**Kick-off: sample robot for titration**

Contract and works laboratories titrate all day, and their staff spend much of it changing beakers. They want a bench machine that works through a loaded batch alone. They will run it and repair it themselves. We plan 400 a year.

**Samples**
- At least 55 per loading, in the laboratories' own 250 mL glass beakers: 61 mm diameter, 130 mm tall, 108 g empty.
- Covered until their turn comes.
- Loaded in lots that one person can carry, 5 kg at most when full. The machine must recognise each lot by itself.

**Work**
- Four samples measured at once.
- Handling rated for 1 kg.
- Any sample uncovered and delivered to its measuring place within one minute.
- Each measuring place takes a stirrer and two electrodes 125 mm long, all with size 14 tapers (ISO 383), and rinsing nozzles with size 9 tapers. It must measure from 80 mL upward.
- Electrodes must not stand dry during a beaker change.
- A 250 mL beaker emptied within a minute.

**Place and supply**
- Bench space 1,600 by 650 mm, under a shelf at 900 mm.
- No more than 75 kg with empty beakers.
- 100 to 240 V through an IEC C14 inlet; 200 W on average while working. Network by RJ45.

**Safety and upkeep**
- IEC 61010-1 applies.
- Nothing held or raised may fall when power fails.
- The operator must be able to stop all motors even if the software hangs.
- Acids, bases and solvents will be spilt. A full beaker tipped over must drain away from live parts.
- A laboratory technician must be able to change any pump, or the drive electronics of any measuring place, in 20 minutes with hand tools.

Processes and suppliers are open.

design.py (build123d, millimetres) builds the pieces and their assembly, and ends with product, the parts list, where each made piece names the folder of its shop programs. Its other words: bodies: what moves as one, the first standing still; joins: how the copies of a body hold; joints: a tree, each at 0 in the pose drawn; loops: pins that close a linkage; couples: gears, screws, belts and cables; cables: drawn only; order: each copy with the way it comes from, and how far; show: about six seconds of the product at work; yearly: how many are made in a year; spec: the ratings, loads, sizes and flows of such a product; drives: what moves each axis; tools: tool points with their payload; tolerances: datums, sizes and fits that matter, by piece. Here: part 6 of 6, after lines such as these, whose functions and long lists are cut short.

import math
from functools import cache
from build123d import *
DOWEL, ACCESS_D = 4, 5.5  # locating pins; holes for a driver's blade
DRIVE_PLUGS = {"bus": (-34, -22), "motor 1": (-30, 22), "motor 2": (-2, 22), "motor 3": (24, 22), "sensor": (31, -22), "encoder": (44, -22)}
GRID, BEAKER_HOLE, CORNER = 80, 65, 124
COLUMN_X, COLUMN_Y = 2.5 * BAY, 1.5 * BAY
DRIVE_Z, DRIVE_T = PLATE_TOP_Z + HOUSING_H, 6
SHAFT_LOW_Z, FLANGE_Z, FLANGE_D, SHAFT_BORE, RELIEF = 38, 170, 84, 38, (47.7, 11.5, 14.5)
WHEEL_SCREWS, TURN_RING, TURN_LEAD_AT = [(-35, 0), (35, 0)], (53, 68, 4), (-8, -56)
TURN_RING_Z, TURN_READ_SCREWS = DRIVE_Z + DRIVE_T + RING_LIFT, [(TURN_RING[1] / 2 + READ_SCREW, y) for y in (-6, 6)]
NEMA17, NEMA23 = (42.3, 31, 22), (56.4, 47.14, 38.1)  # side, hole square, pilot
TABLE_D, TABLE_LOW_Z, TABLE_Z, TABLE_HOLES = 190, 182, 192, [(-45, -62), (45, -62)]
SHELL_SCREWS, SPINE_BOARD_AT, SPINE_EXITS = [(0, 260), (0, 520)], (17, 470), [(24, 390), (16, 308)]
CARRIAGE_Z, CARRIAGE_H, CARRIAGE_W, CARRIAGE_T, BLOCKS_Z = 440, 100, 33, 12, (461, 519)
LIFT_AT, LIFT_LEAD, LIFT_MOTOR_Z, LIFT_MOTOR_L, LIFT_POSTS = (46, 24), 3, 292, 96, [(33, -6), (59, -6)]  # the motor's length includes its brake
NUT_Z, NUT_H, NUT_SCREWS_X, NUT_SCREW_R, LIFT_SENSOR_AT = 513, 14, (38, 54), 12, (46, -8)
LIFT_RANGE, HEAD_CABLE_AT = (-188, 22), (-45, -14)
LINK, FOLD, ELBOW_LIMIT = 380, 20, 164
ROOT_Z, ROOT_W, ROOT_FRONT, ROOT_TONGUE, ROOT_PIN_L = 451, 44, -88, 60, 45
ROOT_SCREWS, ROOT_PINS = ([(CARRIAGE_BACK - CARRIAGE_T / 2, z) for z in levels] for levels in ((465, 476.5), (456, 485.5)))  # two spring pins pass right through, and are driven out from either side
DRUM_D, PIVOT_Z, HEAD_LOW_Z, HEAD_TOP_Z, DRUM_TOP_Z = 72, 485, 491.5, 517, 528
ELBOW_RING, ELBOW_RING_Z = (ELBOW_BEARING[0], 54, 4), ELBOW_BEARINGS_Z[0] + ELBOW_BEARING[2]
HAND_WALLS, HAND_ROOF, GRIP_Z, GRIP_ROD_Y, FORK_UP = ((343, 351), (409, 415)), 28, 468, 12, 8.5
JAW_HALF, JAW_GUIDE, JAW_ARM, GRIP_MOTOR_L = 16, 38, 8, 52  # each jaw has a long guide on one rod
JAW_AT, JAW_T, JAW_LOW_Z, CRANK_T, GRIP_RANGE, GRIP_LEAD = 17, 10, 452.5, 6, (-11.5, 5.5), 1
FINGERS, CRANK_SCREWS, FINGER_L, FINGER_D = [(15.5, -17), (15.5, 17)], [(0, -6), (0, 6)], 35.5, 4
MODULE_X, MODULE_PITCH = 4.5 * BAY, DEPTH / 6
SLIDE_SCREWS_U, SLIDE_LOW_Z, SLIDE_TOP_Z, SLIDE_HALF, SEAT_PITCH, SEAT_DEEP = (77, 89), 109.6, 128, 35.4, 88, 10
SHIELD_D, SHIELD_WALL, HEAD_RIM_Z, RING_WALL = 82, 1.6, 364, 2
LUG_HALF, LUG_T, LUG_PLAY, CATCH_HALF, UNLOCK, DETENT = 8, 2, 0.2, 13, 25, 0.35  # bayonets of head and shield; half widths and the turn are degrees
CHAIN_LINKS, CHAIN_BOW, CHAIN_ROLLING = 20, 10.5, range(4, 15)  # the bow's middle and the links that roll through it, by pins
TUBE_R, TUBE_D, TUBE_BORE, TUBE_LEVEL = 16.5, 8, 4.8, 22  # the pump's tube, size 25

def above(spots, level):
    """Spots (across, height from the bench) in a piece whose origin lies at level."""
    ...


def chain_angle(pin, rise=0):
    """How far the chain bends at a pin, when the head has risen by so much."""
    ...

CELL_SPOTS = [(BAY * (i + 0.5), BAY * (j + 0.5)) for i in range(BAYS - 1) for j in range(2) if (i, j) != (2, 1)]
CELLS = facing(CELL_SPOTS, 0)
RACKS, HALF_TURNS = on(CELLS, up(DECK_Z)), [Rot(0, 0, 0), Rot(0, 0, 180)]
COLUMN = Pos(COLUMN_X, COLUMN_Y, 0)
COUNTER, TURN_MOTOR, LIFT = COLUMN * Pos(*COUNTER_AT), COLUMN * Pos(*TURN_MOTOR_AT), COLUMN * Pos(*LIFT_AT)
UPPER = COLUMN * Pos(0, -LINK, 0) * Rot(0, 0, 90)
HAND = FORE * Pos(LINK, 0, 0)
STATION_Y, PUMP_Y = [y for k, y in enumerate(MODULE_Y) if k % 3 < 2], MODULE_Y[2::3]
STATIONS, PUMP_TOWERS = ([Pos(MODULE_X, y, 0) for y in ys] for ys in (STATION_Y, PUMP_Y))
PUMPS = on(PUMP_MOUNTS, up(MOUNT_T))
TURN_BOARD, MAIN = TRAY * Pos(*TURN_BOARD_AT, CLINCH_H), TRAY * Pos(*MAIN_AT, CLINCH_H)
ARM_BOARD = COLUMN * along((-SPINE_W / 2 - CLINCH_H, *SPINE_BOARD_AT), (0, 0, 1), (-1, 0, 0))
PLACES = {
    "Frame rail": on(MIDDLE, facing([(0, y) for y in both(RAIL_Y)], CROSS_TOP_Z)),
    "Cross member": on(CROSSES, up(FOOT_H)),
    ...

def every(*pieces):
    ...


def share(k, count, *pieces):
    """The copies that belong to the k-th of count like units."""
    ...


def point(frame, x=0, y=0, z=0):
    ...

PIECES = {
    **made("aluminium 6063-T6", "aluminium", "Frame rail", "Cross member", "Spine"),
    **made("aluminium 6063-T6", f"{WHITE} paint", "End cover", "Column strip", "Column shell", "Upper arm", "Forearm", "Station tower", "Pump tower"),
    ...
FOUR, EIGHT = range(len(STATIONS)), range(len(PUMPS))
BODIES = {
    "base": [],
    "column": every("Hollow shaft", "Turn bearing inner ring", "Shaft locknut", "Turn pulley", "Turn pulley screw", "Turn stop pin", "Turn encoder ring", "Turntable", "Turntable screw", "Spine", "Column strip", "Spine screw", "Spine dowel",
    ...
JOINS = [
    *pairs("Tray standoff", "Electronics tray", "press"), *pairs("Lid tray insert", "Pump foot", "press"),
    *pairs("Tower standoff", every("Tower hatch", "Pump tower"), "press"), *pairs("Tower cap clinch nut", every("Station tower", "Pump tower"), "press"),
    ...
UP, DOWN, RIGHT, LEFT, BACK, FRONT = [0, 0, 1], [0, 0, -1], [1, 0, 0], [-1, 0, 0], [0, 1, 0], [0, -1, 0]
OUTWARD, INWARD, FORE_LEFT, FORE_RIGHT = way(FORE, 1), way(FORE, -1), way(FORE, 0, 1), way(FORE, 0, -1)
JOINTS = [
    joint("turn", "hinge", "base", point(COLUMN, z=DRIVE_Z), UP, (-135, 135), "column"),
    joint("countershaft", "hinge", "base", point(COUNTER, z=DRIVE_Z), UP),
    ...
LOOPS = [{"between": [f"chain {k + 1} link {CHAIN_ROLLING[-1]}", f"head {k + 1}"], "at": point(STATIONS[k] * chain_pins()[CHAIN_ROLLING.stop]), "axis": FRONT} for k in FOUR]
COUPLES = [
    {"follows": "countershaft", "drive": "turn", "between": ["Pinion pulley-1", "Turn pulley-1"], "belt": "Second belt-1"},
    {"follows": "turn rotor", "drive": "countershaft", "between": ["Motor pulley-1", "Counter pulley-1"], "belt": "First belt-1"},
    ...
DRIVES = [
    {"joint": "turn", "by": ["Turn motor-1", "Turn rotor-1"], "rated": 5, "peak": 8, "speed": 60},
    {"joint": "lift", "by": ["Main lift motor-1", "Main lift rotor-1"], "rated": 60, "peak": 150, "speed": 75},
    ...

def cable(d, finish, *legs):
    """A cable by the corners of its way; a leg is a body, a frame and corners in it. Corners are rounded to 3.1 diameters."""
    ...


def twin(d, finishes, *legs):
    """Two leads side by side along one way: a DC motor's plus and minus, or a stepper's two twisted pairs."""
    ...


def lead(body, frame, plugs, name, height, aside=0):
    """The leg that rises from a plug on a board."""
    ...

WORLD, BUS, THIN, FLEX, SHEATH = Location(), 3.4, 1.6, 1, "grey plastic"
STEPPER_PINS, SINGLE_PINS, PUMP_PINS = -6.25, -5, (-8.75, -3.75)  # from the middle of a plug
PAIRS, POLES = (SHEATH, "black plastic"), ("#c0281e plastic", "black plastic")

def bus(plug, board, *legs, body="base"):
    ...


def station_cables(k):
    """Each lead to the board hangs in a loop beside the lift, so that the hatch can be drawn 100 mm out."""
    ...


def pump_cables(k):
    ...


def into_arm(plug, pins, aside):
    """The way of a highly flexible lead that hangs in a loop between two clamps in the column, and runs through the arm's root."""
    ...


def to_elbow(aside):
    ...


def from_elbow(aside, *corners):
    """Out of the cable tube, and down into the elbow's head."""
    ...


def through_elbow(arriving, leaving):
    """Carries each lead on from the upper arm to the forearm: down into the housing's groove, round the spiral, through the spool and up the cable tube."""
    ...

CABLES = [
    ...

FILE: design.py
    cable(THIN, SHEATH, lead("base", TURN_BOARD, DRIVE_PLUGS, "encoder", 30), ("base", COLUMN, (-60, -100, 60), (-60, TURN_LEAD_AT[1], 60), (*TURN_LEAD_AT, 60), (*TURN_LEAD_AT, TURN_RING_Z + 2),
          (TURN_LEAD_AT[0], -TURN_RING[1] / 2 - 14, TURN_RING_Z + 2))),
    bus("arm", ARM_BOARD, ("base", WORLD, (860, 170, 41), (820, 290, 26)), ("base", COLUMN, (40, 0, 24), (0, 0, 24), (0, 0, 60)),
        ("column", COLUMN, (0, 0, FLANGE_Z - 18), (0, 10, FLANGE_Z + 7), (0, 10, TABLE_Z + 10), (-4, 22, 300), (-4, 22, 388), (-49.3, 22, 388)), body="column"),
    *twin(THIN, PAIRS, lead("column", ARM_BOARD, DRIVE_PLUGS, "motor 1", 9.5, STEPPER_PINS), ("column", COLUMN, (-48, 27, 392), (6, 27, 392), (6, *SPINE_EXITS[1]), (30, *SPINE_EXITS[1]), (30, -19, SPINE_EXITS[1][1]), (26, -19, LIFT_MOTOR_Z - LIFT_MOTOR_L + 4)),
          ("column", LIFT, (0, -43, LIFT_MOTOR_Z - LIFT_MOTOR_L + 4), (0, -NEMA17[0] / 2 - 6, LIFT_MOTOR_Z - LIFT_MOTOR_L + 4))),
    cable(THIN, SHEATH, lead("column", ARM_BOARD, DRIVE_PLUGS, "sensor", 6.4), ("column", COLUMN, (*HEAD_CABLE_AT, 540), (*HEAD_CABLE_AT, 571.3), (30, -14, 571.3), (LIFT_SENSOR_AT[0] - 2.5, LIFT_SENSOR_AT[1], 571.3))),
    *twin(FLEX, PAIRS, *into_arm("motor 2", STEPPER_PINS, 0), ("upper arm", UPPER, (110, 0, PIVOT_Z - 17), (NEMA17[0] / 2 + 6, 0, PIVOT_Z - 17))),
    *through_elbow([*twin(FLEX, PAIRS, *into_arm("motor 3", SINGLE_PINS, -1.8), to_elbow(0)), cable(FLEX, SHEATH, *into_arm("encoder", 0, 1.8), to_elbow(1))],
                   [*twin(FLEX, PAIRS, from_elbow(0, (43, 0, 497), (340, 0, 497), (340, 0, 482), (290, 0, 482), (290, 0, GRIP_Z), (HAND_WALLS[0][1] - GRIP_MOTOR_L - 4, 0, GRIP_Z))),
                    cable(FLEX, SHEATH, from_elbow(1, (45, 1, 502), (ELBOW_RING[1] / 2 + 14, 1, 502)))]),
    *(one for k in FOUR for one in station_cables(k)), *(one for k in range(2) for one in pump_cables(k)),
]


def put(what, source=None, travel=30, **more):
    names = what if isinstance(what, list) else [what] if what[0] == "@" or what[-1].isdigit() else every(what)
    return {"put": names, **({"from": source, "travel": travel} if source else {}), **more}


def build(name, steps, source, travel):
    """A group that is built aside, and its way in."""
    return [{"group": name, "steps": steps}, put(f"@{name}", source, travel)]


FROM_TOP = [[-5, 0, 0], [0, 0, 20]]


def rings(piece, k=1):
    return [f"{piece} bearing outer ring-{k}", f"{piece} bearing inner ring-{k}"]


def rack_steps(k):
    def mine(*pieces):
        return share(k, len(RACKS), *pieces)
    body = [put(mine("Rack body")), put(mine("Label clip")[:1], RIGHT, 10), put(mine("Label clip")[1:], LEFT, 10)]
    return build(f"rack {k + 1}", [put(mine("Rack base")), put(mine("Rack tag"), DOWN), put(mine("Tag screw"), DOWN), *build(f"rack body {k + 1}", body, UP, 80), put(mine("Rack top"), UP),
                                   put(mine("Rack screw"), UP, 60), put(mine("Rack handle"), UP), put(mine("Handle screw"), DOWN, 100)], UP, 130)


def lid_steps(k):
    return build(f"lid {k + 1}", [put(f"Lid-{k + 1}"), put(f"Lid seal-{k + 1}", DOWN, 15)], UP, 25)


def jaw_steps(k, face, tail):
    return build(f"jaw {k}", [put(f"Jaw-{k}"), put([f"Grip nut-{k}", f"Jaw bush-{2 * k - 1}"], face), put(f"Jaw bush-{2 * k}", tail)], face, 60)


def axis_steps(name, k, outward, inward, opening):
    def mine(*pieces):
        return share(k, 4, *(f"{name} {piece}" for piece in pieces))
    return [*build(f"{name} runner {k + 1}", [put(mine("runner")), put(mine("nut"), inward), put(mine("nut screw"), inward), put(mine("rod"), outward, 230)], opening, 90),
            put(mine("rod screw")[:2], inward, 12), put(mine("rod screw")[2:], outward, 12), put(mine("home sensor"), inward, 20), put(mine("sensor nut"), outward, 12),
            put(mine("motor", "lead screw"), inward, 230), put(mine("motor screw"), outward, 10)]  # the screw is turned into its nut; the driver passes the far flange and the runner


def station_steps(k):
    def mine(*pieces):
        return share(k, 4, *pieces)

    def module(*pieces):
        return share(k, 6, *pieces)
    slide = [put(mine("Slide frame")), *axis_steps("Slide", k, RIGHT, LEFT, DOWN)]
    lift = [put(mine("Lift frame")), put(mine("Lift frame clinch nut"), LEFT, 70), *axis_steps("Lift", k, DOWN, UP, LEFT),
            put(mine("Lift cover"), LEFT, 80), put(mine("Lift cover screw")[:2], UP), put(mine("Lift cover screw")[2:], DOWN)]
    bayonet = {"at": point(STATIONS[k], z=HEAD_RIM_Z), "axis": UP, "angle": UNLOCK}
    hatch = [put(mine("Tower hatch")), put(module("Tower standoff"), RIGHT, 12), put(f"Drive board-{k + 3}", LEFT), put(module("Tower board screw"), LEFT)]
    liner, plate = [put(mine("Tower liner")), put(mine("Liner clinch nut"), LEFT, 70)], [put(mine("Lift plate")), put(mine("Lift plate standoff"), RIGHT)]
    tower = [put(mine("Station tower")), put(mine("Chain back clinch nut"), LEFT, 100), put(module("Tower cap clinch nut"), path=FROM_TOP),
             *build(f"liner {k + 1}", liner, DOWN, 160), put(mine("Liner screw"), RIGHT),
             {"group": f"head lift {k + 1}", "steps": lift}, put(f"@head lift {k + 1}", path=[[-2, 0, 0], [0, 0, 330]]), put(mine("Lift frame screw", "Tower cable bush"), RIGHT)]
    steps = [put(mine("Module foot")), put(module("Bus socket"), UP), *build(f"slide drive {k + 1}", slide, DOWN, 40), put(mine("Slide frame screw"), DOWN, 60), put(mine("Slide"), UP), put(mine("Slide screw"), UP),
             put(mine("Beaker adapter"), UP), *build(f"tower {k + 1}", tower, UP, 80), put(module("Tower screw"), DOWN),
             *build(f"lift plate {k + 1}", plate, LEFT, 40), put(mine("Lift plate washer"), RIGHT, 50), put(mine("Lift plate screw"), RIGHT, 80),
             put(mine("Head holder"), LEFT), put(mine("Holder screw"), LEFT, 20), put(mine("Shield"), DOWN, 15, turn=bayonet),
             put(mine("Titration head"), UP, turn=bayonet), put(mine("Spray nozzle"), UP), put(mine("Rod stirrer", "Stirrer shaft"), UP, 190)]
    links = mine("Chain link")
    chain = [put(mine("Chain fixed end", "Chain moving end") + links[1::2]), put(links[::2], in_place="opened")]
    return [*build(f"station {k + 1}", steps, UP, 70), put(module("Module screw"), UP, 520), put(mine("Station cap"), UP), put(module("Tower cap screw"), RIGHT),
            *build(f"tower hatch {k + 1}", hatch, RIGHT, 40), put(mine("Tower hatch screw"), RIGHT),  # the leads are drawn out at the window and plugged first
            *build(f"chain {k + 1}", chain, UP, 60), put(mine("Chain front screw"), LEFT, 100), put(mine("Chain back screw"), RIGHT)]


def pump_steps(k):
    def mine(*pieces):
        return share(k, 2, *pieces)

    def module(*pieces):
        return share(k + 4, 6, *pieces)

    def pumps(numbers, source):
        return [step for n in numbers for step in (put(share(4 * k + n, 8, "Pump mount"), source), put(share(4 * k + n, 8, "Pump head", "Pump motor", "Pump rotor", "Pump tube"), source, 70),
                                                   put(share(4 * k + n, 8, "Pump screw"), source, 60))]
    nuts, (upper, lower, upper_screw, lower_screw) = mine("Pump clinch nut"), mine("Lid pin", "Lid pin screw")
    steps = [put(mine("Pump tower")), put(nuts[4:], LEFT, 100), put(module("Tower cap clinch nut"), path=FROM_TOP),
             put(module("Tower standoff"), RIGHT, 12), put(f"Drive board-{k + 7}", LEFT, 100), put(module("Tower board screw"), LEFT, 100),
             *build(f"pump foot {k + 1}", [put(mine("Pump foot")), put(module("Bus socket") + mine("Lid tray insert"), UP)], DOWN, 30), put(module("Tower screw"), DOWN),
             *build(f"pump panel {k + 1}", [put(mine("Pump panel")), put(nuts[:4] + mine("Lid holder clinch nut"), RIGHT)], UP, 480), *pumps((0, 1), LEFT),
             put(mine("Lid holder"), LEFT, 120), put(mine("Lid holder screw"), LEFT), put(upper, UP), put(upper_screw, DOWN)]
    tray = [put(mine("Lid tray")), put(lower, UP), put(lower_screw, DOWN, 130)]
    return [*build(f"pump tower {k + 1}", steps, UP, 70), put(module("Module screw"), UP, 520), put(mine("Pump cap"), UP), put(module("Tower cap screw"), RIGHT), *pumps((2, 3), RIGHT),
            *build(f"lid tray {k + 1}", tray, UP, 20), put(mine("Lid tray screw"), UP, 130)]


TRAY_STEPS = [put("Electronics tray"), put(every("Tray standoff", "Tray clinch nut"), DOWN),
              *build("supply", [put("Power supply"), put("Supply strap", DOWN), put("Supply screw", DOWN)], UP, 30), put("Strap screw", UP, 40), put(["Main board-1", "Drive board-1"], UP), put("Tray board screw", UP)]
TURN_STEPS = [
    put("Bearing housing"), put(rings("Turn"), DOWN), put(rings("Turn", 2), UP), put("Column plate", DOWN), put("Housing screw", DOWN),
    *build("drive plate", [put("Drive plate"), put("Stop spacer", UP), put("Rubber stop", UP), put("Stop screw", UP), put("Turn cable bush", UP), put("Turn encoder head", UP), put("Turn encoder screw", UP),
                           *build("counter housing", [put("Counter housing"), *build("countershaft", [put("Countershaft"), put(rings("Counter"), UP, 100)], DOWN, 100), put(rings("Counter", 2), UP, 70)], DOWN, 60),
                           put("Counter housing screw", UP), put(["Turn motor-1", "Turn rotor-1"], DOWN), put("Turn motor screw", UP)], UP, 20),
    put("Drive plate screw", UP), put("Counter spacer", UP, 60), put("Counter pulley", UP, 60), put("Motor pulley", UP), put("Motor set screw", RIGHT), put("First belt", in_place="wound"),
    put("Pinion pulley", UP), put("Counter set screw", FRONT, 40),
    *build("shaft", [put("Hollow shaft"), put("Turn pulley", DOWN, 160), put("Turn pulley screw", UP), put("Turn stop pin", DOWN), put("Turn encoder ring", DOWN, 100)], UP, 160),
    put("Shaft locknut", DOWN), put("Second belt", in_place="wound")]  # the belts are endless: they are laid on slack and drawn tight in the slots
PANEL_STEPS = [put("Connector panel"), put("Inlet clinch nut", FRONT), put("Earth clinch nut", BACK),
               put("Mains inlet", BACK, 40), put("Inlet screw", BACK), put("Network socket", BACK, 40), put("Network nut", FRONT), put("Earth lug-1", FRONT), put("Earth lug-2", FRONT), put("Earth lock washer", FRONT), put("Earth screw", FRONT)]
GRIPPER_STEPS = [
    put("Gripper frame"),
    *build("jaws", [put("Grip lead screw"), *jaw_steps(1, OUTWARD, INWARD), *jaw_steps(2, INWARD, OUTWARD)], DOWN, 40),
    put("Grip rod", OUTWARD, 80), put("Grip journal pin", OUTWARD), put(["Grip motor-1", "Grip motor shaft-1"], INWARD), put("Grip motor set screw", DOWN),
    put("Gripper housing", UP, 60), put("Gripper floor", DOWN), put("Gripper floor screw", DOWN),
    *(step for k in range(2) for step in build(f"crank {k + 1}", [put(f"Finger crank-{k + 1}"), put(share(k, 2, "Finger"), DOWN), put(share(k, 2, "Finger tip"), DOWN)], DOWN, 20)), put("Crank screw", DOWN)]
ARM_STEPS = [
    put("Elbow housing"),
    *build("pivot", [put("Elbow pivot"), put("Elbow stop pin", UP), put(["Reducer case-1", "Reducer eccentric-1", "Reducer output-1"], UP, 40), put("Reducer screw", DOWN)], UP, 20),
    put("Pivot screw", UP, 40), put(["Elbow motor-1", "Elbow rotor-1"], DOWN, 60), put("Elbow motor screw", DOWN, 40), put("Elbow seal", UP, 40),
    put("Upper arm", BACK, 60), put("Arm root", BACK, 70), put(every("Upper arm screw")[:2], LEFT), put(every("Upper arm screw")[2:], RIGHT),
    *build("elbow head", [put("Elbow head"), put(rings("Elbow"), DOWN)], UP, 40),
    put("Elbow encoder ring", UP),  # its seat lies open above the lower bearing; retaining compound is put on with a needle, and cures before the next step
    put(rings("Elbow", 2), UP),  # pressed home with a sleeve that bears on both of its rings
    put("Elbow encoder head", path=[[2 * v for v in OUTWARD], [0, 0, 30]]), put("Elbow encoder screw", UP), put("Pivot circlip", UP), put("Elbow plate", UP), put("Elbow clamp ring", UP), put("Elbow cable bush", UP), put("Output screw", UP), put("Rim screw", UP),
    *build("cable tube", [put("Cable tube"), put("Cable spool", DOWN)], DOWN, 70),  # up against the bush, with the groove leaving the spool's bore toward the forearm
    put("Ribbon clamp", DOWN),  # the sleeves come on the leads; with the arm folded, the plugs go up the tube and the spiral is laid between the two grooves
    put("Elbow floor", DOWN), put("Elbow floor screw", DOWN), put("Elbow cap", UP), put("Elbow cap screw", FORE_RIGHT),
    put("Forearm", OUTWARD, 60), put("Forearm cover", FORE_LEFT), put("Forearm screw-1", FORE_LEFT), put(every("Forearm screw")[1:], FORE_RIGHT),
    *build("gripper", GRIPPER_STEPS, DOWN, 30), put(every("Gripper screw")[:2], FORE_LEFT), put(every("Gripper screw")[2:], FORE_RIGHT)]
COLUMN_STEPS = [
    *build("spine", [put("Spine"), put("Column cable bush-1", LEFT), put("Column cable bush-2", RIGHT), put("Guide rail", FRONT), put("Guide rail screw", FRONT), put("Guide block", UP, 130), put("Carriage", FRONT), put("Block screw", FRONT),
                     put("Turntable", DOWN), put("Column strip", UP), put("Spine screw", DOWN), put("Spine dowel", DOWN), put("Cable clamp", LEFT), put("Cable clamp screw", LEFT)], UP, 20),
    put([f"Turntable screw-{k}" for k in (1, 2, 4)], UP), put("Turntable screw-3", path=[[0, 0, 25], [-80, 0, 0]]), put("Motor post", UP),
    *build("lift motor", [put("Lift motor plate"), put(["Main lift motor-1", "Main lift rotor-1"], DOWN), put("Main lift motor screw", UP)], UP, 20),
    put("Motor post screw", UP), put("Shaft coupling", UP),
    *build("lift screw", [put("Nut bracket"), put(["Main lift lead screw-1", "Main lift nut-1"], DOWN, 70), put("Main lift nut screw", DOWN)], UP, 70),
    put("Nut bracket screw", FRONT), put("Coupling set screw", RIGHT),
    *build("head plate", [put("Head plate"), put("Column cable bush-3", DOWN), put("Main lift home sensor", UP), put("Main lift sensor nut", DOWN)], UP, 30),
    put("Head plate screw", UP), put(rings("Screw"), UP), put("Bearing nut, thread lock", UP),
    put("Board post", LEFT), put("Drive board-2", LEFT), put("Arm board screw", LEFT),
    *build("arm", ARM_STEPS, FRONT, 60), put(every("Root screw")[:2], RIGHT, 80), put(every("Root screw")[2:], LEFT, 80), put("Root dowel", RIGHT, 80),
    put("Right column panel", RIGHT, 20), put("Left column panel", LEFT, 20), put(every("Column panel screw")[:2], RIGHT, 12), put(every("Column panel screw")[2:], LEFT, 12),
    put("Column shell", UP, 380), put("Column shell screw", BACK), put("Column cap", UP), put("Column cap screw", UP)]
ORDER = [
    *build("frame", [put("Frame rail"), put("Cross member", DOWN), put("Frame screw", DOWN), put("Rubber foot", DOWN), put("End cover", DOWN), put("End cover screw", DOWN)], UP, 20),
    *build("tray", TRAY_STEPS, UP, 50), put("Tray screw", UP), put("Drip hood", UP), put("Hood screw", UP),
    *build("turn drive", TURN_STEPS, UP, 40), put("Column plate screw", UP),
    put("Spill channel", UP, 60), put(every("Bay shell", "Middle shell"), UP, 220), put("Shell screw", UP, 60), put("Button strip", FRONT),
    put("Emergency label", FRONT), put("Emergency button", FRONT, 50), put("Emergency nut", BACK),  # the nut is reached through the shell's open hatch
    *build("connector panel", PANEL_STEPS, UP, 130), put("Panel screw", UP, 40),
    *(step for k in range(len(CELLS)) for step in build(f"deck {k + 1}", [put(f"Rack deck-{k + 1}"), put(f"Rack reader-{k + 1}", DOWN)], UP, 20)), put("Deck screw", UP),
    put("Module plate", UP), put("Module plate screw", UP), put("Pedestal", UP, 130), put("Pedestal screw", UP, 120), put("Hole plug", UP),
    put("Hatch post", FRONT), put("Hatch cover", path=[[0, -4, 0], [0, 0, 110]]), put("Hatch screw", FRONT),
    *COLUMN_STEPS,
    *(step for k in FOUR for step in station_steps(k)), *(step for k in range(2) for step in pump_steps(k)),
    *(step for k in range(len(RACKS)) for step in rack_steps(k)), put("Beaker", UP, 150), *(step for k in range(len(PLACES["Lid"])) for step in lid_steps(k)),
]


def over(x, y, elbow_left=True):
    """The turn and elbow angles that bring the gripper over a place."""
    dx, dy = x - COLUMN_X, y - COLUMN_Y
    spread = math.degrees(math.acos(math.hypot(dx, dy) / (2 * LINK))) * (1 if elbow_left else -1)
    return {"turn": round(math.degrees(math.atan2(dx, -dy)) + spread, 1), "elbow": round(180 - FOLD - 2 * spread, 1)}


def heads(rise):
    return {name: value for k in FOUR for name, value in ((f"head {k + 1}", rise), *((f"chain {k + 1} link {n}", chain_angle(n, rise) - chain_angle(n)) for n in CHAIN_ROLLING if n not in (7, 14)))}


def slides(place):
    return {f"slide {k + 1}": place for k in FOUR}


SAMPLE, SEAT = over(CELL_SPOTS[0][0] + GRID, CELL_SPOTS[0][1]), over(MODULE_X - SEAT_PITCH, STATION_Y[0], False)
SHOW = [
    {"move": {**SAMPLE, "grip": 5, **heads(30)}, "seconds": 1.1},
    {"move": {"lift": -167, **slides(-SEAT_PITCH)}, "seconds": 0.7},
    {"move": {"grip": 0.5}, "seconds": 0.3},
    {"move": {"lift": -20}, "seconds": 0.6},
    {"move": SEAT, "seconds": 1.3},
    {"move": {"lift": -170}, "seconds": 0.6},
    {"move": {"grip": 5}, "seconds": 0.2},
    {"move": {"lift": -20}, "seconds": 0.5},
    {"move": {"turn": 0, "elbow": 0, "grip": 0, **heads(0), **slides(0)}, "seconds": 0.9},
    {"move": {"lift": -10, **heads(-40)}, "seconds": 0.3, "steady": True},
    {"move": {"lift": -5, **heads(-80)}, "seconds": 0.3, "steady": True},
    {"move": {"lift": 0, **heads(-115)}, "seconds": 0.3, "steady": True},
    {"move": {**{f"stirrer {k + 1}": 1080 for k in FOUR}, **{f"pump {k + 1}": 720 for k in EIGHT}}, "seconds": 1, "steady": True},
]

product = {
    "name": "Sample robot for titration",
    "yearly": 400,
    "pieces": PIECES,
    "bodies": BODIES,
    "joins": JOINS,
    "joints": JOINTS,
    "loops": LOOPS,
    "couples": COUPLES,
    "drives": DRIVES,
    "tools": [{"on": "Gripper frame-1", "at": point(HAND, z=JAW_LOW_Z - CRANK_T - FINGER_L + 6), "payload_kg": 1}],
    "cables": CABLES,
    "order": ORDER,
    "show": SHOW,
    "tolerances": {"together": [["Spine", "Turntable"]],
                   "Drive plate": {"datums": [[0, 55, 0], [0, 0, DRIVE_T / 2]], "features": [{"at": [y, -s, DRIVE_T / 2], "d": 3, "position": 0.12} for s, y in TURN_READ_SCREWS]},
                   **{piece: {"features": [{"at": [x, y, z], "d": DOWEL, "position": 0.12} for y, z in above(ROOT_PINS, level)]}
                      for piece, x, level in (("Carriage", 0, CARRIAGE_Z), ("Arm root", ROOT_W / 2 - 2, ROOT_Z))}},
    # Hoses, suction tips and electrodes are fitted on site and left off here; the flow is that of one pump, between its Luer ports
    "spec": {"size": [1440, 588, 760], "grams": 68200, "volts": 230, "watts": 200,
             "flows": [{"of": "water", "bar": 1, "in": point(PUMPS[0], -TUBE_R, 45, TUBE_LEVEL), "out": point(PUMPS[0], TUBE_R, 45, TUBE_LEVEL), "bore": 3}]},
}
